**Visit note: truck-safety test laboratory**

They test sections of underride guards and similar parts, and want a two-axis gantry drop rig: it moves a guided weight along a row of specimens, lifts it and lets it fall. Today a crane and a quick-release do this, and nobody likes standing near it. Their technicians have a lathe, a mill and a welder and want to mend the rig themselves. Middle price. We expect three a year.

**Work**
- Row 2 m long between first and last striking points; each specimen up to 500 mm wide along the row.
- Specimen tops 300 to 900 mm above the floor; they give way by up to 35 mm.
- Release rated for 250 kg. Blow of at least 5.5 kJ on the lowest specimen, 4 kJ on the highest.
- Up to 30 drops a day. Specimen height changes once or twice a day, by one person; any hand pull below 350 N.
- End to end of the row within 45 s.

**Safety**
- If a specimen breaks or is missing, the rig takes the full blow without harm to its lifting gear.
- No single electrical or air fault may release the weight.
- Lifting gear is tested at 125 percent; EN ISO 12100 and EN 60204-1 apply. The field is fenced, with firing from outside.

**Site**
- Dry indoor hall. Floor space 6 x 1.3 m; 7.5 m clear under the crane hook.
- The crane lifts 1 t. The whole rig stays below 2.5 t.
- Test floor takes M24 tee bolts; the concrete beside it takes M24 bonded anchors.
- 400 V three-phase, 1.3 kW; air at 6 bar.

**Our side:** a special-machine builder with the usual cutting, forming, welding, machining and painting, plus outside foundries, moulders, gear cutters, hardeners and catalogue suppliers.

The designer's answer:

## What the blow and the row demand

A 219 kg weight falling 2.9 m brings 219 x 9.81 x 2.9 = 6.2 kJ, so the nose must start about 3.2 m up. Three cases size the rig:

- **Travel.** Trolley, mast and weight come to an estimated 1.06 t, or 2.6 kN a wheel. I take 3 kN for uneven sharing.
- **Height setting.** Mast, carriage and 250 kg make about 730 kg, 3.6 kN on each of two chains.
- **A miss.** 250 kg falls 3.04 m and crushes buffers by up to 110 mm: 7.7 kJ, a mean of 70 kN.

## Choices that shape the rig

| Question | Chosen | Rejected, and why |
|---|---|---|
| Carrying the mast | Two girders, mast in the gap | One girder, mast beside it: 7.2 kN about 95 mm off centre twists the beam all the time |
| Taking a miss | Mast stands on legs pinned in its columns | Mast hanging: 35 kN a side against chain hooks rated 1.5 t |
| Setting height | Hand chain and load lock | A second powered hoist: another motor and brake, where one person can wind by hand |
| Holding the weight | Hook that the load pulls shut | Electromagnet: lets go when power fails |
| Girder | Welded box | Solid 50 x 320 bar: 505 kg each against 135, so the beam alone passes 1 t |

## A portal the crane can lift

The girders are 320 x 50 boxes with 6 mm walls, 140 apart. With the trolley central, two 3 kN wheels give 3 kN x 1.675 m = 5.0 kNm; over 265 cm³ that is 19 MPa, with about 1.4 mm sag. This is no stock section, so a folded channel is closed with a plate, straightened and only then drilled.

The 140 mm square legs stand in the same gap, clamped between tapered knees by five M20 bolts. A drive peak of 900 N would move free-standing legs 7 mm at the top; rigid knees cut that to about a quarter. Splices keep beam and legs as separate lifts.

## Moving along the row

Four 100 mm flanged wheels run on bright strips. At the bearing, 3 kN x 42.5 mm over 1,534 mm³ puts 83 MPa in the 25 mm axle. The driven pair grips with 530 kg x 9.81 x 0.13 = 680 N; rolling asks about 220 N. A 0.18 kW worm gear motor gives some 1.1 kN at 72 mm/s, so the wheels slip before it stalls. It rides on its axle, with a rubber-bushed torque arm.

Guides hung below the girders hold the columns in acetal pads, about 510 mm below the pads on the deck. Side and counter rollers limit skew and lift.

## Raising both columns together

Each chain wheel has a 60 mm radius. Two gear stages, 98:22 and 76:20, make 16.9:1. The pull at the hand wheel's 105 mm radius is 430 Nm / 16.9 / 0.105 m = 242 N, about 285 N with losses. The price is 30 m of hand chain for each metre of mast.

A 10B roller chain drives the right side, and two equal gears reverse it, because both load strands lie inboard. It pulls 215 Nm / 0.0533 m = 4.0 kN against about 22 kN breaking load. The sprocket keys are pressed to 205 MPa, the highest in the winch; normalised C45 yields at about 305 MPa.

## Standing, falling and missing

The legs have 14 setting holes at 60 mm pitch, which put the base's underside at 271 to 1,051 mm. The striker reaches 100 mm below it before the weight meets its buffers, so at least 40 mm remains for the specimen to give way.

A miss passes through two 6 kJ buffers, base, pins and legs to the floor. At 35 kN a leg, the pin holes see 35,000 / (2 x 6 x 25) = 117 MPa on average; the buffers' peak may bring twice that, 233 MPa, or more. The pins float 15 mm in slots, and sensors see them only when the mast truly stands.

Weight and carriage run on 20 mm square rails in acetal shoes, with 1 mm play along the beam and 0.5 mm across. The rails are shimmed after welding.

## A hook that wants to stay shut

The jaw's arc is centred 15 mm beside the pivot, so 250 kg closes it with 37 Nm. Opening asks 45 to 55 Nm with friction. A 63 mm cylinder at 6 bar gives 1,870 N x 0.09 m = 168 Nm, about 150 after its spring.

A spring-driven bolt rated 3 kN, 105 mm from the pivot, holds 315 Nm: more than the cylinder can give. A dump valve keeps the air line vented except while firing. One stuck valve or one live solenoid therefore releases nothing.

## Making three a year

Three rigs do not repay patterns or moulds. Plate, tube and bar also suit the customer's own machines.

| Pieces | Material | Process and what it asks |
|---|---|---|
| Girders, knees, deck, cheeks, straps | S355 | Laser or flame cut, some folded; seats machined afterwards |
| Legs, columns, drop legs | S355 | Sawn tube, drilled in jigs |
| Trays, hoods, shelf | S235 | Laser and fold; simple bends |
| Wheels, axles, shafts, gears | C45 | Turned; gears hobbed, running seats ground |
| Rails, running strips | C45 | Bright bar, sawn and drilled |
| Hook | 42CrMo4 | Laser cut, milled, jaw hardened |
| Pins, striker | 42CrMo4 | Turned; pins hardened and ground |
| Pads, shoes | Acetal | Sawn and milled |
| Bushes | Phosphor bronze | Turned |

Bought: a 500 kg chain hoist at 8 and 2 m/min, gear motor, load lock, chains, sprockets, bearings, buffers, cylinder, valves and sensors. The hoist sees 343 kg in the overload test.

## Lines, assembly and service

An energy chain on a shelf climbs to the mast head with power, signals and air. Coils lead down to the carriage. Travel motor and trolley sensors have trailing cables.

The mast is welded and shimmed lying down, then stood on its legs and bolted to the floor. Beam and trolley, about 650 kg, are lowered over it with about 1 m left below the crane hook. Knees and legs follow, then head and hoist. The weight is built up on the buffers, ballast last. Pads, shoes and chain bush unscrew for replacement.

## Check against the brief

- **Row:** met; 2.26 m of travel between limit cams.
- **Travel time:** missed for a full move. The trolley alone takes 31 s end to end, but the mast must first be wound up off its pins, the pins pulled, and both drop legs unbolted and drawn up by hand, and all this reversed at the far end before a drop. I ask the buyer whether the 45 s may count the drive alone; if not, winding, pulling the pins, unbolting and drawing up all need power, and so does their reversal, to fit into the other 14 s.
- **Duty:** a full lift takes 3.04 m / 0.133 m/s = 23 s, so 30 drops are easily hoisted in a day; shoe wear is to be tested.
- **Specimens:** met for each one; 600 mm between soles, heights and 35 mm give as above. The soles reach 440 mm from the striking point, so neighbours 500 mm wide need 440 + 250 = 690 mm between theirs; I ask the buyer for the spacing.
- **Blow:** 6.2 kJ at 300 mm and 4.9 kJ at 900 mm by calculation; rail friction to be tested.
- **250 kg release:** met for hook, lock and hoist. At 3,065 N in the 125 percent test, the hook's 38 x 20 mm back, 48 mm beside the load, sees 35 MPa, under a tenth of the yield of tempered 42CrMo4. The weight supplied is 219 kg.
- **Miss:** missed until the buffers are proven. They are met at 7.7 m/s, faster than crane buffers are usually listed for; their supplier must confirm that and give their peak force, to check base, pins and legs by. Failing that, crush tubes, renewed after each miss, must take their place.
- **Faults and standards:** single-fault release is prevented by layout; proof, overload test and conformity to be tested. Firing from outside the fence is missed as yet: the control cabinet that does it is not part of this design. It must be designed so that no one fault in it can work the bolt and both valves.
- **Hand pull:** met by calculation, 285 N on the chain and 235 N to lift a 24 kg drop leg. A leg that slips with its pin out could crush a foot, so each needs a self-braking hand winch; safe handling of the legs is missed until then. Two things have to be worked out for it. Its rope must pay out while the mast is wound up from standing legs. Once a leg is pinned, the rope must hang slack, since a taut one could lift the pin to its sensor and make a hanging mast pass for a standing one.
- **Space:** met; 5.32 x 1.10 m, 6.7 m high with the mast fully raised.
- **Mass:** met by estimate, about 2 t; heaviest lift 650 kg.
- **Floor fixings:** met for size; feet and soles have 26 mm holes for M24. Each sole's two lie 170 mm apart across the row, so the buyer must say how the tee slots run.
- **Supply:** 0.93 kW of motors, about 1.3 kW drawn at 72 percent efficiency; to be tested. That leaves nothing for brakes and controls, so the cabinet must bar hoist and travel from running together; the hoist alone draws 0.75 / 0.72 = 1.04 kW.
- **Price:** not costed; parts and hours have to be priced to show a middle price.

The roller chain has no tensioner and sags by 60 mm, 4.6 percent of its span where about 2 is usual; a sprung shoe must be added at its lower run. The trolley has no encoder, so the operator jogs it to each specimen.

Still missing from the model that follows:

- **Before release:** buffers proven for a miss, the buyer's answers on travel time, spacing and tee slots, leg winches, the chain's shoe, the costing and the cabinet.

design.py (build123d, millimetres) builds the pieces and their assembly, and ends with product, the parts list, where each made piece names the folder of its shop programs. Its other words: bodies: what moves as one, the first standing still; joins: how the copies of a body hold; joints: a tree, each at 0 in the pose drawn; after: joints that move first; stops: copies that meet at the end of a range; loops: pins that close a linkage; couples: gears, screws, belts and cables; cables: drawn only; order: each copy with the way it comes from, and how far; show: about six seconds of the product at work; stands: false if it is held, hung or bolted down; mounted: what a wall, door or bench holds; along: threaded on before the wire is fixed; carries: the load of its use; yearly: how many are made in a year; spec: the ratings, loads, sizes and flows of such a product; drives: what moves each axis; tools: tool points with their payload; tolerances: datums, sizes and fits that matter, by piece. Part 1 of 4:

FILE: design.py
"""Two-axis gantry drop rig: a trolley on a twin-girder portal carries a two-column mast, whose hoist lifts and drops a guided weight."""

from functools import cache
from math import acos, asin, atan, atan2, cos, degrees, dist, hypot, pi, radians, sin, sqrt, tan

from build123d import *


# Portal
BEAM_L, BEAM_TOP = 5000, 4500  # height above the floor
GIRDER_W, GIRDER_H, GIRDER_R, TUBE_WALL, TUBE_R = 50, 320, 9, 6, 12
GAP = 140  # between the girders
GIRDER_Y, FACE_Y, GIRDER_Z = (GAP + GIRDER_W) / 2, GAP / 2 + GIRDER_W, BEAM_TOP - GIRDER_H / 2
JOINT_X = 2010  # where girder and knee meet
SPLICE_L, SPLICE_T, SPLICE_COLUMNS, SPLICE_ROWS = 400, 12, (75, 130), (-120, 0, 120)
NUT_PLATE = (155, 280, 20)
KNEE_W, KNEE_H, KNEE_SKIN, KNEE_CORE, KNEE_RIM, WELD_LAND = BEAM_L / 2 - JOINT_X, 855, 5, 40, 22, 6
LEG, LEG_X, LEG_TOP = GAP, 2410, BEAM_TOP - 5
LEG_BOLTS = (40, 220, 390, 590, 790)  # below the beam's top
LEG_SLEEVE, LEG_CLAMP_Z = (32, 5), 4483
FOOT, ANCHORS = (500, 1100, 20), (190, 480)
BRACE, BRACE_WALL, BRACE_L, BRACE_LEAN = 80, 4, 800, 30
STRIP_W, STRIP_H, STRIP_SCREWS = 30, 10, range(-1920, 1921, 480)
END_PLATE_X, END_PLATE_H, END_PLATE_T, END_BUFFER, END_BUFFER_Z = 1965, 300, 15, (50, 75), 4480
SHELF_X, SHELF_FRONT, SHELF_BACK, SHELF_LIP, SHELF_T = (-205, 1750), -292, 50, 18, 3
SHELF_SCREWS, SHELF_SCREW_Z, SHELF_CLAMPS, SHELF_CLAMP_Y = range(-130, 1700, 450), 4470, (0, 800, 1600), -160
SHELF_WINDOW, STRAP_X = ((-195, -120), (-245, -145)), (-30, 1730)
CAM_X, CAM_L, CAM, CAM_T, CAM_TOP, CAM_SCREWS, CAM_SCREW_Z = 1560, 120, 30, 4, 4481, (-40, 40), 18
STATION, STATION_Z, STATION_EARS, STATION_INLET, STOP_BUTTON_Y, TERMINALS_Y = (120, 200, 90), 700, (-112, 112), 40, 55, -40
PORT_X, EARTH_PORT, VALVE_PORT, AIR_PORT, CABLE_PORTS, LEG_EARTH, LUG_T, LUG_L = 35, 15, 36, 62, (68, 41), -190, 1, 20  # under a station
STATION_TERMINALS, BOX_TERMINALS, HOIST_TERMINALS = (25, 4), (20, 4), (10, 6)  # blocks in a row, and their pitch
DUMP_VALVE, DUMP_VALVE_Y, DUMP_VALVE_EAR = (40, 70, 80), -380, 30

# Trolley; x counts from the lift line
TROLLEY_X, TRAVEL = -275, 1200
PLATE = 20  # deck, cheeks and other heavy plates
DECK_Z, DECK_WAIST = 4575, 110
DECK_TOP = DECK_Z + PLATE
HOUSING_X, HOUSING_Y, HOUSING_BACK = (490, 830), 165, 280
LEFT_TOP, RIGHT_TOP, HOOD_T, HOOD_R, HOOD_SCREW_Z = 4805, 4790, 2, 16, -60
CHEEK_Y, BACK_CHEEK_Y = HOUSING_Y - PLATE / 2, HOUSING_BACK - PLATE / 2
CHEEK_SCREWS, CHEEK_DOWELS = (520, 640, 785), (560, 690)
AXLE_X, WHEEL_D, FLANGE_D, WHEEL_Y = 735, 100, 116, (60, 114)
AXLE_Z = BEAM_TOP + STRIP_H + WHEEL_D / 2
SLEEVE_D, SLEEVE_WAIST, SLEEVE_WAIST_Y, SLEEVE_RAMP = 29, 27.5, (WHEEL_Y[1] + 4, HOUSING_Y + 2), 2  # on the drive axle
PEDESTAL_Y, PEDESTAL_BOSS, PEDESTAL_L, PEDESTAL_SCREW, PEDESTAL_R, PEDESTAL_TOOLING = 50, 39, 150, 57, 5, ((-40, -3), (40, -3))
JOURNAL, BEARING_D, BEARING_W, SHOULDER, SEAT, COLLAR = 25, 52, 15, 33, 35, 42  # bearing 6205
SLIP, END_FLOAT = 0.04, 0.3  # clearance of a keyed hub, off the shaft, and of a bearing cap
BEARING_SEAT = BEARING_D - 0.02  # N7
BEARING_Y = HOUSING_Y - PLATE
WINCH_X, WINCH_Z, GEAR_CENTRES, CHAIN_R, CHAIN_WHEEL_W = 593, 4700, 120, 60, 44
LAY_X, LOAD_X, TAIL_X = WINCH_X + GEAR_CENTRES, WINCH_X - CHAIN_R, WINCH_X + CHAIN_R
CAP_D, CAP_T, CAP_BORE, CAP_PCD = 90, 8, 44, 72
MODULE, MAIN_TEETH, PINION_TEETH, REVERSE_TEETH, GEAR_HUB, GEAR_Y, PINION_Y = 2.5, 76, 20, 48, 56, (22, 48, 88), (46, 90)
FINE_MODULE, LAY_TEETH, INPUT_TEETH, LAY_GEAR_Y, INPUT_Y = 2, 98, 22, (160, 183, 203), (181, 205, 221)
BACKLASH, SEAT_END = 0.2, 95
CIRCLIP_GROOVE, CIRCLIP_T = (33, 1.6), 1.5  # DIN 471 for a shaft of 35
SMALL_KEY, LARGE_KEY, GEAR_KEY = (8, 7, 36, 4), (10, 8, 40, 5), (10, 8, 63, 5)  # DIN 6885 A: width, height, length, depth in the shaft
WHEEL_KEY_Y, GEAR_KEY_Y, MOTOR_KEY_Y = 88, 55, 224
SPROCKET_TEETH, ROLLER_PITCH, ROLLER_D, SPROCKET_Y, SPROCKET_HUB, ROLLER_LINKS = 21, 15.875, 10.2, (-192, -183), -201, 186  # ISO 606 10B-1
SPROCKET_R = ROLLER_PITCH / 2 / sin(pi / SPROCKET_TEETH)
LOCK_D, LOCK_L, LOCK_PCD, LOCK_SHAFT, LOCK_PILOT = 90, 37, 70, 20, 40
HAND_WHEEL_R, HAND_WHEEL_D, HAND_WHEEL_Y = 105, 240, 318
HAND_GUIDE, EYE_PLATE, EYE_PLATE_T, HAND_EYE = (HAND_WHEEL_D / 2 + 3, 138, 138), ((-150, 150), (-63, 30)), 10, 34  # inner radius, half width, top
MOTOR_PLATE_T, MOTOR_PCD, MOTOR_PILOT, MOTOR_L = 10, 85, 70, 92  # worm gearbox of size 50
TORQUE_EYE, TORQUE_BUSH, TORQUE_SLEEVE = (-80, 80), 25, (10, 16, 16)  # from the axle; the sleeve's bore, outside and length
MOTOR_Y = HOUSING_Y + (TORQUE_SLEEVE[2] + MOTOR_PLATE_T) / 2
BUSH_H, BUSH_D, BUSH_BORE, BUSH_FLANGE, BUSH_SCREW = 110, 36, 24, (70, 6), 26
STRIPPER_FOOT, STRIPPER_SCREW, STRIPPER_T, STRIPPER_R, CHAIN_HOLE, CHAIN_LEAD_IN = (200, 80, 15), (36, 30), 8, 52, 30, 3
CHAIN_W, CHAIN_PLAY = 24, 2  # side chain 7 x 21, EN 818-7
CHAIN_GUIDE, CHAIN_GUIDE_SCREW = (CHAIN_R + CHAIN_W / 2 + CHAIN_PLAY, 94, 86), 84  # inner radius, half width, top
SENSOR_Y, SENSOR_Z, SENSOR_L, BRACKET_W, BRACKET_Z, BRACKET_T, BRACKET_SCREW = 140, 4485, 60, 50, 4535, 3, 14
DECK_CLAMPS, CLAMP, CLAMP_PITCH = ((240, 85), (-240, 85), (-815, 127)), (20, 46, 26), 26
CLAMP_BORES, DECK_CLAMP_BORES = (8, 12), (5, 11)  # air hose and grey cable; sensor lead and motor cable
HUB_AT, HUB, HUB_SCREW, HUB_SOCKETS = (-550, 225), (100, 40, 25), 40, (-13, 0, 13)

# Lower guides; x counts from the column
TRAY_X, TRAY_W, TRAY_H, TRAY_T, TRAY_R, TRAY_Z = (-320, 365), 250, 45, 8, 10, 4110
WEB_T, WEB_Y, WEB_SCREWS, WEB_TIE = 15, 52.5, (-145, 130, 255), (75, 135)
WEB_H, NOSE_X, NOSE_H = DECK_Z - TRAY_Z - TRAY_T, END_PLATE_X - END_BUFFER[1] - TRAVEL, 80
ROLLER_BLOCK, ROLLER_BLOCK_X, ROLLER_STEP, ROLLER_BLOCK_SCREW, GUIDE_ROLLER = (55, 156, 80), 338, (66, 58), 25, 32
SIDE_PLAY, COUNTER_PLAY = 1, 2  # room for the bow and the height of welded girders
SETTING_SCREW, SETTING_SCREW_L = (322, 26), 55  # through each flange of a tray; they centre the roller block in the gap
SIDE_ROLLER = (12, GAP / 2 - SIDE_PLAY - GUIDE_ROLLER / 2)
COUNTER_ROLLER = (-12, BEAM_TOP - GIRDER_H - COUNTER_PLAY - GUIDE_ROLLER / 2 - TRAY_Z - TRAY_T)
PAD_L, PAD_Y, PAD_T, PAD_PLAY, PAD_SCREWS = 190, (14, 100), 25, 0.3, ((-60, 85), (60, 85))
STUD_PITCH, STUD_PLAIN, LASER_X, BUFFER_X, BUFFER, BUFFER_STUD = 1.5, 12, -220, 235, (60, 50), 28

# Mast
COLUMN_X, COLUMN_W, COLUMN_D, COLUMN_Z = 370, 120, 80, (140, 5585)  # hollow section EN 10219
MAST = (-10, 1000)
MAST_BASE, STRIKER_HOLE = (890, 280, 25), 125
BASE_Z = COLUMN_Z[0] - MAST_BASE[2]
RIB_L, RIB_H, RIB_T, RIB_Y = (860, 440), (30, 100), 15, 122.5  # at its ends and in the middle
DROP_LEG, DROP_LEG_PLAY, SOLE_GAP = (100, 60, 1400), 2, 6  # hollow section EN 10219
DROP_LEG_Z, LEG_SETTINGS = BASE_Z - SOLE_GAP, range(260, 1041, 60)  # how far a leg stands out for a drop
SOLE, SOLE_CLAMP = (140, 240, 20), 85
LEG_PIN_D, LEG_PIN_HOLE, LEG_PIN_Z, LEG_PIN_FLOAT, LEG_PIN_TIP, LEG_PIN_ROOM = 25, 25.5, 260, 15, 25, 44
PIN_PLATE, PIN_PLATE_T = ((-40, 40), (-45, 105)), 10
PIN_STACK, LEG_PIN_GRIP = COLUMN_D + 2 * PIN_PLATE_T, 110  # over both pin plates; from the collar to the balls
PIN_OUT = LEG_PIN_GRIP + LEG_PIN_TIP + 5
STAND_SENSOR, STAND_GAP, STAND_SCREW = (30, 45, 12), 4, (8, 35)
STAND_SENSOR_Z = LEG_PIN_FLOAT + LEG_PIN_D / 2 + STAND_GAP  # its face, above the hanging pin's axis
CLIP_Z, CLIP_SCREW, CLIP_T, LEAD_GLANDS = 950, 14, 2, (1570, 5535)  # the sensor's lead goes on inside the column, above the leg
PLUG_T, PLUG_SCREW = 25, 32
RAIL, RAIL_Z, RAIL_SCREWS, SHIM = 20, (160, 4100), (*range(180, 810, 90), *range(810, 4100, 360)), (20, 40, 4)
RAIL_X = COLUMN_X - COLUMN_W / 2 - SHIM[2] - RAIL
STOP, STOP_SCREWS = (60, 40, 20), (-20, 0, 20)
STOP_Z = (TRAY_Z - PAD_T - MAST[1] - STOP[1] / 2, DECK_TOP + PAD_T - MAST[0] + STOP[1] / 2)
BLOCK_Z, BLOCK_H, BLOCK_FRONT, BLOCK_REAR, BLOCK_BOLTS, BLOCK_END, BLOCK_MITRE = 2740, 70, (-110, 115), (-60, 115), (-32, 32, 90), 120, 25
COLUMN_SLEEVE = (25, 4)
CAP_PLUG_Z = 2590
HEAD_X, HEAD_Y, HEAD_T = (250, 445), (55, 210), 25
HEAD_TOP = COLUMN_Z[1] + HEAD_T
PERCH_X, PERCH_Y, PERCH_T, PERCH_SCREWS = (-230, 235), (-285, -150), 5, ((-190, -178), (0, -178), (190, -178))
VALVE_AT, VALVE, VALVE_SCREW = (-190, -320), (64, 40, 24), 25
BOX_AT, BOX, BOX_SCREW = (200, 150), (110, 80, 120), 40
HEAD_EARTH, CRANE_BUFFER_X, CRANE_BUFFER = (330, 130), 180, (160, 160)
STAND_PORTS = ((-BOX[0] / 2, 20, -62), (BOX[0] / 2, 20, -62))  # glands of the junction box
EYE_R, EYE_WIRE, EYE_H = 24.5, 14, 32  # DIN 580 M16
HOOK_R, HOOK_WIRE, LATCH_KNUCKLE = 26, 18, (48, 58)
HOOK_HANG = EYE_H + EYE_R + HOOK_R - (EYE_WIRE + HOOK_WIRE) / 2 - 0.1  # from the eye's face to the centre of the hook's bowl
CLEVIS_H, HOOK_BLOCK_H = 132, 125
TAIL_D, TAIL_L, TAIL_TOP = 70, 220, 3970
LINK, LINK_H, LINK_W, LINK_SIDE, CARRIER_Y, CARRIER_START = 56, 50, 66, 8, -250, (-58, BEAM_TOP + 25)
CARRIER_RUN = (0,) * 26 + (16, 48, 80, 112, 140, 147)  # slope of each link on the shelf and in the loop
CARRIER_HEAD, CARRIER_END = (0, 6, 6, 0, -10, -20, -28, -31, -32), (TROLLEY_X - 37, HEAD_TOP + PERCH_T + 25)
CARRIER_SCREWS = ((15, -12), (15, 12))

# Hoist: x across, y up
HOIST_Z, HOIST_TURN, HOIST_WALL = 5265, 23, 5
HOIST_SECTION = ((-160, 100, 40), (-170, -15, 90), (-128, -100, 60), (15, -108, 120), (150, -48, 15), (140, 100, 35))  # x, y, corner radius
HOIST_WALLS = ((-170, -158), (-44, -32), (32, 44), (130, 142))  # end shield, two bulkheads, gear cover
HOIST_STAGES = ((1, 19, 72, 108, 122), (1.25, 17, 63, 82, 100), (2, 15, 57, 50, 76))  # module, pinion, wheel, from, to
POCKETS, LOAD_PITCH = 5, 15  # load chain 5 x 15, EN 818-7
HOIST_MOTOR, HOIST_OUTPUT, HOIST_GLAND, HOIST_LEAD = (-88, 5), (24, 25), (105, -60), (118, -20)
CONTAINER_X, CONTAINER_W, CONTAINER_FLOOR, CONTAINER_WALL, CONTAINER_R = (24, 140), 88, -260, 3, 15  # for the slack load chain
CONTAINER_PIN, CONTAINER_PIN_D, SLACK_OUTLET = (sum(CONTAINER_X) / 2, -96), 8, 40

# Release carriage and drop weight
LIFT = 3200
SHEET, SLOT = 10, 40  # cheeks, and the room between them
CARRIAGE_HALF, WEIGHT_HALF = RAIL_X - 3, 245  # the weight's body passes the front straps by 15
PIVOT_Z, CATCH_Z, PIN_D, PIN_PLAY, PIN_FLOAT, HOOK_FLOAT = 680, 530, 25, 0.1, 0.8, 0.5
CATCH_ROLLER, ROLLER_SPACER = (52, 24, 25), (35, 4.5, 7)  # NATR 25: diameter, tread, width; tube, wall, length
ANVIL, ANVIL_SCREWS, SPIGOT, STRIKER_FLANGE, STRIKER_PCD = (2 * WEIGHT_HALF, 190, 25), (-205, -115, 115, 205), 100, (175, 25), 140
STRIKER_L = CRANE_BUFFER[1] + MAST_BASE[2] + 100  # the nose is so far through the base before the buffers are met
WEIGHT_Z, HOOK_POCKET = (COLUMN_Z[0] + CRANE_BUFFER[1] + ANVIL[2], 595), (130, 462)
BALLAST, PIN_ACCESS, TIE_BOLTS = 3, 50, [(x, z) for x in (-185, 185) for z in (380, 540)]
LATCH_PLAY, CARRIAGE_TOP, HORN_X, HORN_TOP, BRIDGE = 4, 750, 218, TRAY_Z - BUFFER[1] - LIFT, (400, 90)
SHOE_X, SHOE_T, SHOE_H, SHOE_PLAY, SHOE_BOLT = (248, 303), 39.7, 50, (1, 0.5), (266, 13)  # play along and across the beam
WEIGHT_SHOES, CARRIAGE_SHOES = (352, 568), (625, 830)
JAW_OFFSET, JAW_ANGLE, JAW_NOSE_R, LEVER, HOOK_T, HOOK_BUSH = 15, 10, 3, 90, 20, 32
HOOK_BACK, HOOK_HUB, QUADRANT_R, QUADRANT_ANGLE, QUADRANT_TOP = 67, 36, 125, -24, 20
BOLT_X, BOLT_D, BOLT_OUT, BOLT_STROKE, SOLENOID, SOLENOID_FLANGE, SOLENOID_SCREW = 105, 14, 32, 15, (50, 90), (80, 50, 5), 33
CYLINDER, CYLINDER_H, CYLINDER_SCREW, CYLINDER_BORE, STROKE, ROD_COLLAR, ROD_THREAD, ROD_PITCH = 76, 74, 28.25, 63, 25, 8, 22, 1.25  # ISO 21287
LEVER_Z, OPEN = STROKE / 2, 2 * degrees(atan(STROKE / 2 / LEVER))
FORK, FORK_SLOT, FORK_Z = (20, 32), HOOK_T + 0.6, (-11, 24, 63.5)  # about the rod's pin
ARM_AT, ARM, ARM_Y, ARM_GLANDS = (165, 640), (40, 10), (-345, 195), (-320, 170)
HOOK_SENSOR, HOOK_SENSOR_L = (97, PIVOT_Z - 40), 45  # the quadrant's edge leaves it at 2 degrees, with half of the jaw still under the roller

PITCH = {5: 0.8, 6: 1, 8: 1.25, 10: 1.5, 12: 1.75, 16: 2, 20: 2.5}
TAP_DRILL = {5: 4.2, 6: 5, 8: 6.8, 10: 8.5, 12: 10.2, 16: 14, 20: 17.5}
BASE, TOP = (Align.CENTER, Align.CENTER, Align.MIN), (Align.CENTER, Align.CENTER, Align.MAX)
UP, DOWN, LEFT, RIGHT, FRONT, BACK = (0, 0, 1), (0, 0, -1), (-1, 0, 0), (1, 0, 0), (0, -1, 0), (0, 1, 0)
BOTH = (-1, 1)


# Features


def toward(point, way):
    return Plane(point, z_dir=way).location


def circle_of(diameter, count, start):
    return [(diameter / 2 * cos(radians(start + 360 * k / count)), diameter / 2 * sin(radians(start + 360 * k / count))) for k in range(count)]


def block(x, y, z, mode=Mode.ADD):
    with Locations((sum(x) / 2, sum(y) / 2, sum(z) / 2)):
        Box(abs(x[1] - x[0]), abs(y[1] - y[0]), abs(z[1] - z[0]), mode=mode)


def boss(points, way, d, length, mode=Mode.ADD):
    with Locations(*[toward(p, way) for p in points]):
        Cylinder(d / 2, length, align=BASE, mode=mode)


def drill(points, way, d, depth):
    boss(points, way, d, depth, Mode.SUBTRACT)


def tap(points, way, d, depth, fine=0):
    """Blind threads; the core hole goes three pitches deeper."""
    drill(points, way, d, depth)
    drill(points, way, d - fine if fine else TAP_DRILL[d], depth + 3 * PITCH[d])


def ream(points, way, d, depth):
    """Blind dowel holes, which end in the drill's point."""
    drill(points, way, d, depth)
    drill(points, way, d - 0.2, depth + 0.5)
    with Locations(*[toward(p, way) * Pos(0, 0, depth + 0.5) for p in points]):
        Cone(d / 2 - 0.1, 0, 0.3 * (d - 0.2), align=BASE, mode=Mode.SUBTRACT)


def countersink(points, way, d, depth):
    """Clearance holes for ISO 10642 screws."""
    drill(points, way, 1.1 * d, depth)
    with Locations(*[toward(p, way) for p in points]):
        Cone(1.125 * d, d / 2, 0.625 * d, align=BASE, mode=Mode.SUBTRACT)


def lead_in(points, way, d, size=0.5):
    with Locations(*[toward(p, way) for p in points]):
        Cone(d / 2 + size, d / 2 - size, 2 * size, align=BASE, mode=Mode.SUBTRACT)


def through(points, d, thickness):
    drill([(x, y, thickness / 2) for x, y in points], DOWN, d, thickness)


def outline(points, radius=0):
    """A polygon whose corners are rounded by radius, or by their own third value."""
    with BuildSketch() as sketch:
        Polygon(*[p[:2] for p in points], align=None)
        for p in points:
            if r := (p[2] if len(p) > 2 else radius):
                fillet(sketch.vertices().sort_by_distance((*p[:2], 0))[0], r)
    return sketch.sketch


def mirrored(half):
    return half + [(-x, *rest) for x, *rest in half[::-1]]


def folded(points, thickness, radius):
    """The section of a folded sheet, from the corners of its middle line."""
    with BuildSketch() as sketch:
        with BuildLine():
            FilletPolyline(*points, radius=radius + thickness / 2)
        trace(line_width=thickness)
    return sketch.sketch


def stepped(start, *steps, bore=0, edge=0.5):
    """The half section of a turned piece from its steps (diameter, end), with each outer corner broken."""
    radii = [bore / 2, *(d / 2 for d, _ in steps), bore / 2]
    ends = [start, *(z for _, z in steps)]
    points = [(bore / 2, start + edge), (bore / 2 + edge, start)] if bore else [(0, start)]
    for k, z in enumerate(ends):
        a, b = radii[k : k + 2]
        c = edge if abs(a - b) > edge else 0
        points += ([(a, z)] if k else []) + [(b - c, z), (b, z + c)] if b > a else [(a, z - c), (a - c, z)] + ([(b, z)] if k < len(steps) else [])
    points += [(bore / 2 + edge, ends[-1]), (bore / 2, ends[-1] - edge)] if bore else [(0, ends[-1])]
    return list(dict.fromkeys(points))


def turned(points):
    revolve(Plane.XZ * outline(points), Axis.Z)


def keyseat(d, places, key):
    width, height, length, depth = key
    for z in places:
        extrude(Plane((d / 2 - depth, 0, z), x_dir=UP, z_dir=RIGHT) * key_outline(length + 0.2, width), amount=height, mode=Mode.SUBTRACT)


def key_outline(length, width):
    with BuildSketch() as sketch:
        SlotOverall(length, width)
    return sketch.sketch


def keyway_top(d, key):
    return d / 2 + key[1] - key[3] + 0.3


def keyway(d, z, key):
    block((0, keyway_top(d, key)), (-key[0] / 2, key[0] / 2), z, Mode.SUBTRACT)


def teeth(module, count, turn=0, backlash=BACKLASH, addendum=1.0):
    """Involute teeth of 20 degrees, one of them on +x."""
    pitch = module * count / 2
    base, root, tip = pitch * cos(radians(20)), pitch - 1.25 * module, pitch + addendum * module
    roll = lambda r: tan(acos(min(base / r, 1))) - acos(min(base / r, 1))
    half = lambda r: (pi * module - backlash) / 4 / pitch + roll(pitch) - roll(r)
    radii = (max(base, root), (max(base, root) + tip) / 2, tip)
    edges = []
    for k in range(count):
        at = lambda r, a: (r * cos(a + 2 * pi * k / count + radians(turn)), r * sin(a + 2 * pi * k / count + radians(turn)))
        edges += [Edge.make_three_point_arc(*[at(r, s * half(r)) for r in radii]) for s in BOTH]
        edges += [Edge.make_line(at(root, s * half(base)), at(base, s * half(base))) for s in BOTH if base > root]
        edges += [Edge.make_line(at(tip, -half(tip)), at(tip, half(tip))), Edge.make_line(at(root, half(root)), at(root, 2 * pi / count - half(root)))]
    return Face(Wire(edges))


def toothed(face, start, end):
    extrude(Pos(0, 0, start) * face, amount=end - start, dir=UP)


def tube_section(width, height, wall, radius):
    with BuildSketch() as sketch:
        RectangleRounded(width, height, radius)
        RectangleRounded(width - 2 * wall, height - 2 * wall, radius - wall, mode=Mode.SUBTRACT)
    return sketch.sketch


def plate(sketch, thickness, mode=Mode.ADD):
    extrude(sketch, amount=thickness / 2, both=True, mode=mode)


def oblong(x, y, radius=3):
    return outline([(x[0], y[0]), (x[1], y[0]), (x[1], y[1]), (x[0], y[1])], radius)


def centred(length, width, radius=3):
    return oblong((-length / 2, length / 2), (-width / 2, width / 2), radius)


# Portal


def girder_line(face):
    web, flange = face * (GIRDER_W - TUBE_WALL) / 2, (GIRDER_H - TUBE_WALL) / 2
    return [(-face * GIRDER_W / 2, flange), (web, flange), (web, -flange), (-face * GIRDER_W / 2, -flange)]


def girder(face):
    """A folded channel, open toward the gap."""
    with BuildPart() as part:
        plate(Plane.YZ * folded(girder_line(face), TUBE_WALL, GIRDER_R), 2 * JOINT_X)
        y, inward = face * GIRDER_W / 2, (0, -face, 0)
        drill([(s * (JOINT_X - c), y, z) for s in BOTH for c in SPLICE_COLUMNS for z in SPLICE_ROWS], inward, 18, TUBE_WALL)
        drill([(x, 0, GIRDER_H / 2) for x in STRIP_SCREWS], DOWN, 6, TUBE_WALL)
        if face < 0:
            drill([(x, y, SHELF_SCREW_Z - GIRDER_Z) for x in SHELF_SCREWS], inward, 6, TUBE_WALL)
        else:
            drill([(s * CAM_X + x, y, CAM_TOP - CAM_SCREW_Z - GIRDER_Z) for s in BOTH for x in CAM_SCREWS], inward, 6, TUBE_WALL)
    return part.part


def make_front_girder():
    return girder(-1)


def make_rear_girder():
    return girder(1)


def make_girder_plate():
    """Closes a channel to a box; both seams are dressed flush, and the box is straightened to within 1 before it is drilled."""
    with BuildPart() as part:
        Box(2 * JOINT_X, GIRDER_H - 2 * TUBE_WALL, TUBE_WALL)
    return part.part


def make_nut_plate():
    """Welded into a girder's mouth; it takes the splice bolts."""
    length, height, thickness = NUT_PLATE
    with BuildPart() as part:
        plate(oblong((-length - WELD_LAND, -WELD_LAND), (-height / 2, height / 2), 10), thickness)
        through([(-c, z) for c in SPLICE_COLUMNS for z in SPLICE_ROWS], 16, thickness)
    return part.part


def make_end_plate():
    """Ties the girders together and carries the buffer."""
    with BuildPart() as part:
        plate(oblong((-GAP / 2, GAP / 2), (30 - END_PLATE_H, 30)), END_PLATE_T)
        through([(0, 0)], 11, END_PLATE_T)
    return part.part


def make_running_strip():
    with BuildPart() as part:
        Box(2 * JOINT_X, STRIP_W, STRIP_H, align=BASE)
        countersink([(x, 0, STRIP_H) for x in STRIP_SCREWS], DOWN, 6, STRIP_H)
    return part.part


SPLICE_HOLES = [(s * c, z) for s in BOTH for c in SPLICE_COLUMNS for z in SPLICE_ROWS]
KNEE_TAPS = [(c, z - GIRDER_H / 2) for c in SPLICE_COLUMNS for z in SPLICE_ROWS]
KNEE_HOLES = [(LEG_X - JOINT_X, -z) for z in LEG_BOLTS]
KNEE = [(0, 0), (0, -GIRDER_H), (75, -GIRDER_H), (310, -770), (310, 30 - KNEE_H), (340, -KNEE_H), (KNEE_W - 35, -KNEE_H), (KNEE_W, 35 - KNEE_H), (KNEE_W, -25), (KNEE_W - 25, 0)]


def make_splice_plate():
    with BuildPart() as part:
        plate(centred(SPLICE_L, GIRDER_H, 8), SPLICE_T)
        through(SPLICE_HOLES, 18, SPLICE_T)
    return part.part


def make_knee_skin():
    with BuildPart() as part:
        plate(outline(KNEE, 3), KNEE_SKIN)
        through(KNEE_TAPS, 18, KNEE_SKIN)
        through(KNEE_HOLES, 22, KNEE_SKIN)
    return part.part


def make_knee_core():
    """A rim with a finger for each bolt, between two skins."""
    rim, finger, leg = WELD_LAND + KNEE_RIM, 26, LEG_X - JOINT_X
    with BuildPart() as part:
        with BuildSketch() as core:
            add(outline(KNEE))
            offset(amount=-WELD_LAND, kind=Kind.INTERSECTION)
        plate(core.sketch, KNEE_CORE)
        window = [(160, -rim), (leg - 30, -rim)]
        for a, b in zip(LEG_BOLTS, LEG_BOLTS[1:]):
            window += [(leg - 30, -a - finger), (KNEE_W - rim, -a - finger), (KNEE_W - rim, finger - b), (leg - 30, finger - b)]
        window[-1:] = [(342, finger - LEG_BOLTS[-1]), (165, -425)]
        rows = [z - GIRDER_H / 2 for z in SPLICE_ROWS]
        for a, b in zip(rows, rows[1:]):
            window += [(160, a + finger), (rim, a + finger), (rim, b - finger), (160, b - finger)]
        plate(outline(window, 12), KNEE_CORE, Mode.SUBTRACT)
        through(KNEE_TAPS, 16, KNEE_CORE)
        through(KNEE_HOLES, 22, KNEE_CORE)
    return part.part


def make_leg():
    with BuildPart() as part:
        extrude(Pos(0, 0, FOOT[2]) * tube_section(LEG, LEG, TUBE_WALL, TUBE_R), amount=LEG_TOP - FOOT[2])
        drill([(0, -LEG / 2, BEAM_TOP - z) for z in LEG_BOLTS], BACK, LEG_SLEEVE[0], LEG)
        drill([(-LEG / 2, 0, STATION_Z + z) for z in STATION_EARS] + [(-LEG / 2, -PORT_X, STATION_Z + LEG_EARTH)], RIGHT, 6, TUBE_WALL)
        drill([(-LEG / 2, s * DUMP_VALVE_EAR, STATION_Z + DUMP_VALVE_Y) for s in BOTH], RIGHT, 6, TUBE_WALL)
        drill([(-LEG / 2, 0, STATION_Z + STATION_INLET)], RIGHT, 25, TUBE_WALL)
        drill([(-LEG / 2, 0, LEG_CLAMP_Z)], RIGHT, 6.6, TUBE_WALL)
    return part.part


def sleeve(d, wall, length):
    """Welded through a tube and dressed flush, so that a bolt clamps solid steel."""
    with BuildPart() as part:
        Cylinder(d / 2, length)
        through([(0, 0)], d - 2 * wall, length)
    return part.part


def make_leg_sleeve():
    return sleeve(*LEG_SLEEVE, LEG)


ANCHOR_HOLES = [(a * ANCHORS[0], b * ANCHORS[1]) for a in BOTH for b in BOTH]


def make_foot():
    with BuildPart() as part:
        plate(centred(*FOOT[:2], 30), FOOT[2])
        through(ANCHOR_HOLES, 26, FOOT[2])
    return part.part


def make_brace():
    with BuildPart() as part:
        plate(Plane.YZ * tube_section(BRACE, BRACE, BRACE_WALL, 2 * BRACE_WALL), BRACE_L + 3 * BRACE)
        split(bisect_by=Plane((-BRACE_L / 2, 0, 0), z_dir=(cos(radians(BRACE_LEAN)), sin(radians(BRACE_LEAN)), 0)))
        split(bisect_by=Plane((BRACE_L / 2, 0, 0), z_dir=(-sin(radians(BRACE_LEAN)), cos(radians(BRACE_LEAN)), 0)))
        drill([(0, -BRACE / 2, 0)], BACK, 6.6, BRACE_WALL)  # vent for welding
    return part.part


SHELF_LINE = [(-FACE_Y - SHELF_T / 2, -SHELF_BACK), (-FACE_Y - SHELF_T / 2, -SHELF_T / 2), (SHELF_FRONT, -SHELF_T / 2), (SHELF_FRONT, SHELF_LIP)]


def make_shelf():
    with BuildPart() as part:
        extrude(Plane.YZ.offset(SHELF_X[0]) * folded(SHELF_LINE, SHELF_T, SHELF_T), amount=SHELF_X[1] - SHELF_X[0], dir=RIGHT)
        extrude(oblong(*SHELF_WINDOW, 15), amount=SHELF_T, dir=DOWN, mode=Mode.SUBTRACT)
        drill([(x, -FACE_Y, SHELF_SCREW_Z - BEAM_TOP) for x in SHELF_SCREWS], FRONT, 6.6, SHELF_T)
        drill([(x, SHELF_CLAMP_Y, 0) for x in SHELF_CLAMPS] + [(CARRIER_START[0] + x, CARRIER_Y + y, 0) for x, y in CARRIER_SCREWS], DOWN, 6.6, SHELF_T)
    return part.part


def make_limit_cam():
    with BuildPart() as part:
        plate(Plane.YZ * outline([(0, 0), (CAM, 0), (CAM, CAM_T), (CAM_T, CAM_T), (CAM_T, CAM), (0, CAM)]), CAM_L)
        drill([(x, CAM_SCREW_Z, 0) for x in CAM_SCREWS], UP, 6.6, CAM_T)
    return part.part


# Trolley

CHEEKS = [(-1, -CHEEK_Y), (-1, CHEEK_Y), (-1, BACK_CHEEK_Y), (1, -CHEEK_Y), (1, CHEEK_Y)]  # side, y
CHEEK_SCREW_AT = [(s * x, y) for s, y in CHEEKS for x in CHEEK_SCREWS]
CHEEK_DOWEL_AT = [(s * x, y) for s, y in CHEEKS for x in CHEEK_DOWELS]
PEDESTAL_SCREW_AT = [(s * AXLE_X + a * PEDESTAL_SCREW, f * PEDESTAL_Y) for s in BOTH for f in BOTH for a in BOTH]
WEB_SCREW_AT = [(s * (COLUMN_X + x), f * WEB_Y) for s in BOTH for f in BOTH for x in WEB_SCREWS]
PAD_SCREW_AT = [(s * COLUMN_X + x, f * y) for s in BOTH for f in BOTH for x, y in PAD_SCREWS]
STRIPPER_HOLES = [(a * STRIPPER_SCREW[0], b * STRIPPER_SCREW[1]) for a in BOTH for b in BOTH]
STRIPPER_SCREW_AT = [(s * WINCH_X + x, y) for s in BOTH for x, y in STRIPPER_HOLES]
EYE_PLATE_SCREW_AT = [(-x, BACK_CHEEK_Y) for x in CHEEK_SCREWS[:2]]
BUSH_SCREW_AT = [(s * BUSH_SCREW, 0) for s in BOTH]
HUB_SCREW_AT = [(HUB_AT[0] + s * HUB_SCREW, HUB_AT[1]) for s in BOTH]
BRACKET_SCREW_AT = [(s * COLUMN_X + a * BRACKET_SCREW, DECK_WAIST) for s in BOTH for a in BOTH]


def column_window(side, centre):
    """Room for a column and its rail."""
    x, y, rail = COLUMN_W / 2 + 3, COLUMN_D / 2 + 3, RAIL / 2 + 4
    half = [(x, y), (-x, y), (-x, rail), (-x - SHIM[2] - RAIL, rail)]
    return outline([(centre + side * a, b) for a, b in half + [(a, -b) for a, b in half[::-1]]], 4)


def make_deck():
    inner, outer = HOUSING_X
    with BuildPart() as part:
        front = [(-outer, -HOUSING_Y), (-inner, -HOUSING_Y), (-inner, -DECK_WAIST, 10), (inner, -DECK_WAIST, 10), (inner, -HOUSING_Y), (outer, -HOUSING_Y)]
        rear = [(outer, HOUSING_Y), (inner, HOUSING_Y), (inner, DECK_WAIST, 10), (-inner, DECK_WAIST, 10), (-inner, HOUSING_BACK), (-outer, HOUSING_BACK)]
        plate(outline(front + rear, 3), PLATE)
        wheel, pedestal = FLANGE_D / 2 + 2, PEDESTAL_BOSS + 0.3
        quarter = [(pedestal, 66), (wheel, 66), (wheel, WHEEL_Y[1] + 6)]
        half = quarter + [(-a, b) for a, b in quarter[::-1]]
        for s in BOTH:
            plate(column_window(s, s * COLUMN_X), PLATE, Mode.SUBTRACT)
            plate(outline([(s * AXLE_X + a, b) for a, b in half + [(-a, -b) for a, b in half]], 4), PLATE, Mode.SUBTRACT)
        through([(0, 0)] + [(s * x, 0) for s in BOTH for x in (LOAD_X, TAIL_X)], CHAIN_HOLE, PLATE)
        lead_in([(s * x, 0, -PLATE / 2) for s in BOTH for x in (LOAD_X, TAIL_X)], UP, CHAIN_HOLE, CHAIN_LEAD_IN)
        through(CHEEK_SCREW_AT + PEDESTAL_SCREW_AT, 11, PLATE)
        through(WEB_SCREW_AT, 9, PLATE)
        through(PAD_SCREW_AT, 8, PLATE)
        through(CHEEK_DOWEL_AT, 7.98, PLATE)  # reamed together with the cheeks; tight on the dowels, which stay in the deck
        through(STRIPPER_SCREW_AT + BUSH_SCREW_AT + HUB_SCREW_AT + list(DECK_CLAMPS), 6, PLATE)
        tap([(x, y, 0) for x, y in BRACKET_SCREW_AT], FRONT, 6, 12)
    return part.part


PEDESTAL_H = DECK_Z - AXLE_Z
PEDESTAL_PAD = sqrt((PEDESTAL_BOSS + PEDESTAL_R) ** 2 - (PEDESTAL_H + PEDESTAL_R) ** 2)  # where a pad runs out into the boss


def make_pedestal():
    """Holds a wheel bearing under the deck; its boss is the pilot, and its two pads are milled square to the seat."""
    with BuildPart() as part:
        with BuildSketch() as sketch:
            add(outline(mirrored([(PEDESTAL_L / 2, -PEDESTAL_H, 2), (PEDESTAL_L / 2, PEDESTAL_H)])))
            Circle(PEDESTAL_BOSS)
            fillet([sketch.vertices().sort_by_distance((s * PEDESTAL_PAD, PEDESTAL_H, 0))[0] for s in BOTH], PEDESTAL_R)
        plate(sketch.sketch, PLATE)
        through(PEDESTAL_TOOLING, 6.6, PLATE)  # they hold it on the mill
        through([(0, 0)], BEARING_D - 6, PLATE)
        drill([(0, 0, PLATE / 2)], DOWN, BEARING_SEAT, BEARING_W)
        lead_in([(0, 0, PLATE / 2)], DOWN, BEARING_SEAT)
        drill([(s * PEDESTAL_SCREW, PEDESTAL_H, 0) for s in BOTH], FRONT, 10, 2 * PEDESTAL_H)
    return part.part


def make_wheel():
    flange = GIRDER_Y - STRIP_W / 2 - 1
    with BuildPart() as part:
        turned(stepped(WHEEL_Y[0], (SHOULDER, WHEEL_Y[0] + 3), (50, flange - 8), (FLANGE_D, flange), (WHEEL_D, WHEEL_Y[1]), bore=JOURNAL, edge=1))
        keyway(JOURNAL, WHEEL_Y, SMALL_KEY)
    return part.part


def axle(end, keys):
    start, seat = 0.5 - WHEEL_Y[1], WHEEL_Y[0] - BEARING_W
    with BuildPart() as part:
        turned(stepped(start, (JOURNAL - SLIP, -WHEEL_Y[0]), (JOURNAL, -seat), (32, seat), (JOURNAL, WHEEL_Y[0]), (JOURNAL - SLIP, end - 0.5)))
        keyseat(JOURNAL, keys, SMALL_KEY)
        tap([(0, 0, start)], UP, 10, 20)
        tap([(0, 0, end - 0.5)], DOWN, 10, 20)
    return part.part


IDLE_KEYS, DRIVE_KEYS = (-WHEEL_KEY_Y, WHEEL_KEY_Y), (-WHEEL_KEY_Y, WHEEL_KEY_Y, MOTOR_KEY_Y)
HOLLOW_SHAFT_Y = (MOTOR_Y - 3, MOTOR_Y + MOTOR_L + 3)


def make_idle_axle():
    return axle(WHEEL_Y[1], IDLE_KEYS)


def make_drive_axle():
    return axle(HOLLOW_SHAFT_Y[1], DRIVE_KEYS)


def make_drive_sleeve():
    """Spaces the gear motor from the rear wheel; it is waisted where it passes under the deck."""
    start, end = SLEEVE_WAIST_Y
    with BuildPart() as part:
        turned(stepped(WHEEL_Y[1], (SLEEVE_D, HOLLOW_SHAFT_Y[0]), bore=JOURNAL, edge=0.3))
        waist = [(SLEEVE_D / 2, start - SLEEVE_RAMP), (SLEEVE_D / 2, end + SLEEVE_RAMP), (SLEEVE_WAIST / 2, end), (SLEEVE_WAIST / 2, start)]
        revolve(Plane.XZ * outline(waist), Axis.Z, mode=Mode.SUBTRACT)
    return part.part


def make_motor_plate():
    """The torque arm: the gear motor rides on its axle, and only a rubber bush ties it to the cheek."""
    eye = (hypot(*TORQUE_EYE), 0)
    with BuildPart() as part:
        with BuildSketch() as sketch:
            Circle(MOTOR_PCD / 2 + 15)
            SlotCenterPoint((eye[0] / 2, 0), eye, 2 * TORQUE_BUSH)
        plate(sketch.sketch, MOTOR_PLATE_T)
        through([(0, 0)], MOTOR_PILOT - 14, MOTOR_PLATE_T)
        drill([(0, 0, MOTOR_PLATE_T / 2)], DOWN, MOTOR_PILOT + 0.1, 4)
        lead_in([(0, 0, MOTOR_PLATE_T / 2)], DOWN, MOTOR_PILOT + 0.1)
        through([eye], TORQUE_BUSH, MOTOR_PLATE_T)
        countersink([(x, y, -MOTOR_PLATE_T / 2) for x, y in circle_of(MOTOR_PCD, 4, 0)], UP, 8, MOTOR_PLATE_T)
    return part.part


CHEEK_X = (HOUSING_X[0] + HOOD_T - WINCH_X, HOUSING_X[1] - HOOD_T - WINCH_X)
CHEEK_FOOT = DECK_TOP - WINCH_Z
CAP_HOLES = circle_of(CAP_PCD, 6, 30)


def cheek_blank(top):
    """A housing's wall, about the chain wheel's axis: screwed and dowelled to the deck by its milled foot, tapped for the hood."""
    height = top - HOOD_T - WINCH_Z
    with BuildPart() as part:
        plate(outline([(CHEEK_X[0], CHEEK_FOOT), (CHEEK_X[1], CHEEK_FOOT), (CHEEK_X[1], height, HOOD_R + 1), (CHEEK_X[0], height, HOOD_R + 1)]), PLATE)
        tap([(x - WINCH_X, CHEEK_FOOT, 0) for x in CHEEK_SCREWS], BACK, 10, 23)
        ream([(x - WINCH_X, CHEEK_FOOT, 0) for x in CHEEK_DOWELS], BACK, 8, 14)
        tap([(CHEEK_X[0], HOOD_SCREW_Z, 0)], RIGHT, 5, 12)
        tap([(CHEEK_X[1], HOOD_SCREW_Z, 0)], LEFT, 5, 12)
    return part.part


def bearing_seats():
    seats = [(0, 0), (GEAR_CENTRES, 0)]
    through(seats, BEARING_SEAT, PLATE)
    for s in BOTH:
        lead_in([(x, y, s * PLATE / 2) for x, y in seats], (0, 0, -s), BEARING_SEAT)
    through([(x + a, b) for x, _ in seats for a, b in CAP_HOLES], 6, PLATE)


def make_left_cheek():
    with BuildPart() as part:
        add(cheek_blank(LEFT_TOP))
        bearing_seats()
    return part.part


def make_right_cheek():
    with BuildPart() as part:
        add(cheek_blank(RIGHT_TOP))
        bearing_seats()
        through([(AXLE_X - WINCH_X + TORQUE_EYE[0], AXLE_Z - WINCH_Z + TORQUE_EYE[1])], 10, PLATE)
    return part.part


LOCK_SEAT, LOCK_HOLES = LOCK_PILOT + 0.05, circle_of(LOCK_PCD, 4, 45)


def make_back_cheek():
    with BuildPart() as part:
        add(cheek_blank(LEFT_TOP))
        through([(0, 0)], LOCK_SEAT, PLATE)
        lead_in([(0, 0, PLATE / 2)], DOWN, LOCK_SEAT)
        through(LOCK_HOLES, 9, PLATE)
    return part.part


def hood_line(top):
    x0, x1, height = CHEEK_X[0] - HOOD_T / 2, CHEEK_X[1] + HOOD_T / 2, top - HOOD_T / 2 - WINCH_Z
    return [(x0, CHEEK_FOOT + 1), (x0, height), (x1, height), (x1, CHEEK_FOOT + 1)]


def hood(top, cheeks):
    with BuildPart() as part:
        extrude(Pos(0, 0, -HOUSING_Y) * folded(hood_line(top), HOOD_T, HOOD_R), amount=cheeks[-1] + PLATE / 2 + HOUSING_Y, dir=UP)
        drill([(CHEEK_X[0], HOOD_SCREW_Z, y) for y in cheeks], LEFT, 5.5, HOOD_T)
        drill([(CHEEK_X[1], HOOD_SCREW_Z, y) for y in cheeks], RIGHT, 5.5, HOOD_T)
    return part.part


def make_left_hood():
    return hood(LEFT_TOP, (-CHEEK_Y, CHEEK_Y, BACK_CHEEK_Y))


def make_right_hood():
    return hood(RIGHT_TOP, (-CHEEK_Y, CHEEK_Y))


def make_bearing_cap():
    with BuildPart() as part:
        turned(stepped(BEARING_W - PLATE + END_FLOAT, (BEARING_D - 0.1, 0), (CAP_D, CAP_T), bore=CAP_BORE))
        drill([(x, y, CAP_T) for x, y in CAP_HOLES], DOWN, 6.6, CAP_T)
    return part.part


JOURNAL_END = BEARING_Y + BEARING_W
SHAFTS = {  # outer face of what it carries in front and behind, whether it has a chain wheel, and its keyed gear
    "left winch": (SPROCKET_HUB, JOURNAL_END, True, "Main gear"),
    "left lay": (-JOURNAL_END, LAY_GEAR_Y[2], False, None),
    "right winch": (-JOURNAL_END, JOURNAL_END, True, "Reversing gear"),
    "right lay": (SPROCKET_HUB, JOURNAL_END, False, "Reversing gear"),
}


def shaft_keys(name):
    """The keyseats of a winch shaft, under its chain wheel, its gear and its ends: diameter, places, key."""
    start, end, wheel, gear = SHAFTS[name]
    ends = [(start - JOURNAL_END) / 2] * (start < -JOURNAL_END) + [(JOURNAL_END + end) / 2] * (end > JOURNAL_END)
    return [(SEAT, [0] * wheel, LARGE_KEY), (SEAT, [GEAR_KEY_Y] if gear else [], GEAR_KEY), (JOURNAL, ends, SMALL_KEY)]


def winch_shaft(name):
    """A keyed gear lies between the collar and a circlip; the main pinion is cut on its shaft."""
    start, end, wheel, gear = SHAFTS[name]
    front = [(JOURNAL - SLIP, -JOURNAL_END)] * (start < -JOURNAL_END) + [(JOURNAL, -BEARING_Y), (SHOULDER, 4 - BEARING_Y)]
    seat = [(COLLAR, -CHAIN_WHEEL_W / 2 if wheel else GEAR_Y[0]), (SEAT - SLIP, SEAT_END)]
    pinion = [(COLLAR, PINION_Y[0]), (MODULE * (PINION_TEETH + 2), PINION_Y[1])]
    rear = [(JOURNAL, JOURNAL_END), (JOURNAL - SLIP, end - 0.5)] if end > JOURNAL_END else [(JOURNAL, end - 0.5)]
    with BuildPart() as part:
        turned(stepped(start + 0.5, *front, *(seat if gear else pinion), (SHOULDER, BEARING_Y), *rear))
        if gear:
            revolve(Plane.XZ * oblong((CIRCLIP_GROOVE[0] / 2, SEAT), (GEAR_Y[2], GEAR_Y[2] + CIRCLIP_GROOVE[1]), 0), Axis.Z, mode=Mode.SUBTRACT)
        else:
            cut_teeth(MODULE, PINION_TEETH, *PINION_Y)
        for seats in shaft_keys(name):
            keyseat(*seats)
        tap([(0, 0, start + 0.5)], UP, 10, 20)
        tap([(0, 0, end - 0.5)], DOWN, 10, 20)
    return part.part


def make_left_winch_shaft():
    return winch_shaft("left winch")


def make_left_layshaft():
    return winch_shaft("left lay")


def make_right_winch_shaft():
    return winch_shaft("right winch")


def make_right_layshaft():
    return winch_shaft("right lay")


def cut_teeth(module, count, start, end):
    """Takes the gaps out of a turned blank."""
    with BuildSketch() as ring:
        Circle(module * (count + 4) / 2)
        add(teeth(module, count, addendum=1.1), mode=Mode.SUBTRACT)
    extrude(Pos(0, 0, start) * ring.sketch, amount=end - start, dir=UP, mode=Mode.SUBTRACT)


def winch_gear_blank(count):
    return stepped(GEAR_Y[0], (GEAR_HUB, GEAR_Y[1]), (MODULE * (count + 2), GEAR_Y[2]), bore=SEAT)


def winch_gear(count):
    with BuildPart() as part:
        turned(winch_gear_blank(count))
        cut_teeth(MODULE, count, *GEAR_Y[1:])
        keyway(SEAT, GEAR_Y[::2], GEAR_KEY)
    return part.part


def make_main_gear():
    return winch_gear(MAIN_TEETH)


def make_reversing_gear():
    return winch_gear(REVERSE_TEETH)


LAY_GEAR_BLANK = stepped(LAY_GEAR_Y[0], (SHOULDER, LAY_GEAR_Y[0] + 2), (COLLAR, LAY_GEAR_Y[1]), (FINE_MODULE * (LAY_TEETH + 2), LAY_GEAR_Y[2]), bore=JOURNAL)
INPUT_BLANK = stepped(INPUT_Y[0], (FINE_MODULE * (INPUT_TEETH + 2), INPUT_Y[1]), (38, INPUT_Y[2]), bore=LOCK_SHAFT)
INPUT_KEY = (6, 6, 28, 3.5)  # DIN 6885 A


def make_lay_gear():
    with BuildPart() as part:
        turned(LAY_GEAR_BLANK)
        cut_teeth(FINE_MODULE, LAY_TEETH, *LAY_GEAR_Y[1:])
        keyway(JOURNAL, LAY_GEAR_Y[::2], SMALL_KEY)
    return part.part


def make_input_pinion():
    with BuildPart() as part:
        turned(INPUT_BLANK)
        cut_teeth(FINE_MODULE, INPUT_TEETH, *INPUT_Y[:2])
        keyway(LOCK_SHAFT, INPUT_Y[::2], INPUT_KEY)
    return part.part


STRIPPER_Z = DECK_TOP + STRIPPER_FOOT[2] - WINCH_Z  # the top of its foot, from the chain wheel's axis


def make_stripper_foot():
    length, width, height = STRIPPER_FOOT
    with BuildPart() as part:
        Box(length, width, height, align=BASE)
        drill([(s * CHAIN_R, 0, height) for s in BOTH], DOWN, CHAIN_HOLE, height)
        drill([(x, y, height) for x, y in STRIPPER_HOLES], DOWN, 6.6, height)
        countersink([(s * CHAIN_GUIDE_SCREW, 0, 0) for s in BOTH], UP, 6, height)
    return part.part


def make_chain_stripper():
    """Stands in the chain wheel's groove, and lifts the links of both strands out of their pockets."""
    half = CHAIN_R - CHAIN_W / 2 - CHAIN_PLAY
    with BuildPart() as part:
        plate(outline(mirrored([(half - 10, STRIPPER_Z), (half, STRIPPER_Z + 30), (half, -28)])), STRIPPER_T)
        Cylinder(STRIPPER_R, STRIPPER_T, mode=Mode.SUBTRACT)
    return part.part

def horseshoe(inner, outer, top, foot):
    """Closes the groove over a pocket wheel's upper half, and runs on down beside both strands."""
    with BuildPart() as part:
        plate(outline(mirrored([(outer, foot), (outer, top, inner)])), PLATE)
        Cylinder(inner, PLATE, mode=Mode.SUBTRACT)
        block((-inner, inner), (foot, 0), (-PLATE / 2, PLATE / 2), Mode.SUBTRACT)
    return part.part


def make_chain_guide():
    with BuildPart() as part:
        add(horseshoe(*CHAIN_GUIDE, STRIPPER_Z))
        tap([(s * CHAIN_GUIDE_SCREW, STRIPPER_Z, 0) for s in BOTH], BACK, 6, 18)
    return part.part


def make_hand_chain_guide():
    return horseshoe(*HAND_GUIDE, DECK_Z - WINCH_Z)


def make_eye_plate():
    """Leads both strands of the hand chain plumb onto their wheel, however they are pulled."""
    eyes = [(s * HAND_WHEEL_R, 0) for s in BOTH]
    with BuildPart() as part:
        plate(oblong(*EYE_PLATE, 10), EYE_PLATE_T)
        through(eyes, HAND_EYE, EYE_PLATE_T)
        lead_in([(x, y, -EYE_PLATE_T / 2) for x, y in eyes], UP, HAND_EYE, CHAIN_LEAD_IN)
        through([(x + WINCH_X, y - HAND_WHEEL_Y) for x, y in EYE_PLATE_SCREW_AT], 11, EYE_PLATE_T)
    return part.part


def make_chain_bush():
    """Leads the hoist's chain through the deck."""
    with BuildPart() as part:
        turned(stepped(-6, (CHAIN_HOLE - 0.5, 0), BUSH_FLANGE, (BUSH_D, BUSH_H), bore=BUSH_BORE, edge=0.8))
        drill([(x, y, BUSH_FLANGE[1]) for x, y in BUSH_SCREW_AT], DOWN, 6.6, BUSH_FLANGE[1])
    return part.part


BRACKET_LINE = [(DECK_WAIST + BRACKET_T / 2, DECK_TOP - BRACKET_Z), (DECK_WAIST + BRACKET_T / 2, BRACKET_T / 2), (SENSOR_Y + 22, BRACKET_T / 2)]


def make_sensor_bracket():
    with BuildPart() as part:
        plate(Plane.YZ * folded(BRACKET_LINE, BRACKET_T, BRACKET_T), BRACKET_W)
        drill([(s * BRACKET_SCREW, DECK_WAIST, DECK_Z + PLATE / 2 - BRACKET_Z) for s in BOTH], BACK, 6.6, BRACKET_T)
        drill([(0, SENSOR_Y, BRACKET_T)], DOWN, 18.5, BRACKET_T)
    return part.part


# Lower guides

TRAY_LINE = [(-(TRAY_W - TRAY_T) / 2, TRAY_H), (-(TRAY_W - TRAY_T) / 2, TRAY_T / 2), ((TRAY_W - TRAY_T) / 2, TRAY_T / 2), ((TRAY_W - TRAY_T) / 2, TRAY_H)]


def make_guide_tray():
    with BuildPart() as part:
        extrude(Plane.YZ.offset(TRAY_X[0]) * folded(TRAY_LINE, TRAY_T, TRAY_R), amount=TRAY_X[1] - TRAY_X[0], dir=RIGHT)
        extrude(column_window(1, 0), amount=TRAY_T, dir=UP, mode=Mode.SUBTRACT)
        drill([(x - COLUMN_X, 0, 0) for x in (LOAD_X, TAIL_X)], UP, CHAIN_HOLE, TRAY_T)
        lead_in([(x - COLUMN_X, 0, 0) for x in (LOAD_X, TAIL_X)], UP, CHAIN_HOLE, CHAIN_LEAD_IN)
        drill([(ROLLER_BLOCK_X, s * ROLLER_BLOCK_SCREW, 0) for s in BOTH], UP, 13, TRAY_T)
        drill([(SETTING_SCREW[0], -TRAY_W / 2, SETTING_SCREW[1])], BACK, 8, TRAY_W)
        drill([(x, s * y, 0) for x, y in PAD_SCREWS for s in BOTH], UP, 8, TRAY_T)
        drill([(BUFFER_X - COLUMN_X, 0, 0)], UP, 11, TRAY_T)
        drill([(LASER_X, 0, 0)], UP, 18.5, TRAY_T)
    return part.part


def make_guide_web():
    """Hangs both trays from the deck, through the gap between the girders; its tie keeps the deck from sagging and the columns from spreading."""
    inner, outer, step = COLUMN_X - 170, COLUMN_X + 295, COLUMN_X + 275
    half = [(inner, WEB_TIE[0], 15), (inner, 0), (outer, 0), (outer, 290), (NOSE_X, 315), (NOSE_X, WEB_H - 47), (step, WEB_H - 47, 8), (step, WEB_H), (inner, WEB_H), (inner, WEB_TIE[1], 15)]
    with BuildPart() as part:
        plate(outline(mirrored(half), 3), WEB_T)
        for s in BOTH:
            plate(oblong(sorted((s * (inner + 45), s * (outer - 50))), (45, WEB_H - 52), 40), WEB_T, Mode.SUBTRACT)
        tap([(s * (COLUMN_X + x), WEB_H, 0) for s in BOTH for x in WEB_SCREWS], FRONT, 8, 18)
    return part.part


def make_guide_nose():
    with BuildPart() as part:
        plate(centred(2 * WEB_Y - WEB_T, NOSE_H), WEB_T)
    return part.part


def make_roller_block():
    width, length, height = ROLLER_BLOCK
    with BuildPart() as part:
        Box(width, length, height, align=BASE)
        for s in BOTH:
            block((-width, width), (s * ROLLER_STEP[0], s * length), (ROLLER_STEP[1], height), Mode.SUBTRACT)
            tap([(SIDE_ROLLER[0], s * SIDE_ROLLER[1], height)], DOWN, 12, 28, STUD_PITCH)
            tap([(COUNTER_ROLLER[0], s * length / 2, COUNTER_ROLLER[1])], (0, -s, 0), 12, 28, STUD_PITCH)
            tap([(0, s * ROLLER_BLOCK_SCREW, 0)], UP, 10, 20)
    return part.part


def make_guide_pad():
    """Half a collar round a column, notched to the measured tube; its large holes let it be set."""
    with BuildPart() as part:
        block((-PAD_L / 2, PAD_L / 2), PAD_Y, (-PAD_T / 2, PAD_T / 2))
        Box(COLUMN_W + 2 * PAD_PLAY, COLUMN_D + 2 * PAD_PLAY, PAD_T, mode=Mode.SUBTRACT)
        through(PAD_SCREWS, 10, PAD_T)
    return part.part


# Mast


def column(side):
    with BuildPart() as part:
        extrude(Pos(0, 0, COLUMN_Z[0]) * tube_section(COLUMN_W, COLUMN_D, TUBE_WALL, TUBE_R), amount=COLUMN_Z[1] - COLUMN_Z[0])
        drill([(-side * COLUMN_W / 2, 0, z) for z in RAIL_SCREWS], (side, 0, 0), 6, TUBE_WALL)
        drill([(x, COLUMN_D / 2, z) for x in STOP_SCREWS for z in STOP_Z], FRONT, 6, TUBE_WALL)
        drill([(x, -COLUMN_D / 2, BLOCK_Z) for x in BLOCK_BOLTS[:2]], BACK, COLUMN_SLEEVE[0], COLUMN_D)
        drill([(0, -COLUMN_D / 2, LEG_PIN_Z + LEG_PIN_FLOAT / 2)], BACK, LEG_PIN_ROOM, COLUMN_D)
        drill([(CLIP_SCREW, COLUMN_D / 2, CLIP_Z)], FRONT, 6, TUBE_WALL)
        drill([(0, COLUMN_D / 2, z) for z in LEAD_GLANDS], FRONT, 16, TUBE_WALL)
        if side < 0:
            drill([(0, -COLUMN_D / 2, CAP_PLUG_Z)], BACK, 20, TUBE_WALL)
    return part.part


def make_left_column():
    return column(-1)


def make_right_column():
    return column(1)


def make_column_sleeve():
    return sleeve(*COLUMN_SLEEVE, COLUMN_D)


def make_column_plug():
    with BuildPart() as part:
        plate(centred(COLUMN_W - 2 * TUBE_WALL - 0.1, COLUMN_D - 2 * TUBE_WALL - 0.1, TUBE_R - TUBE_WALL), PLUG_T)
        through([(s * PLUG_SCREW, 0) for s in BOTH], 12, PLUG_T)
    return part.part


def make_rail():
    """Clamped to its column in the welded mast, it is the jig for the column's holes."""
    with BuildPart() as part:
        block((0, RAIL), (-RAIL / 2, RAIL / 2), RAIL_Z)
        countersink([(0, 0, z) for z in RAIL_SCREWS], RIGHT, 6, RAIL)
    return part.part


def make_mast_stop():
    with BuildPart() as part:
        Box(*STOP)
        through([(x, 0) for x in STOP_SCREWS], 6.6, STOP[2])
    return part.part


def block_strap(span):
    with BuildPart() as part:
        plate(oblong(span, (-BLOCK_H / 2, BLOCK_H / 2), 6), PLATE)
        through([(x, 0) for x in BLOCK_BOLTS], 16.5, PLATE)
    return part.part


def make_front_strap():
    return block_strap(BLOCK_FRONT)


def make_rear_strap():
    return block_strap(BLOCK_REAR)
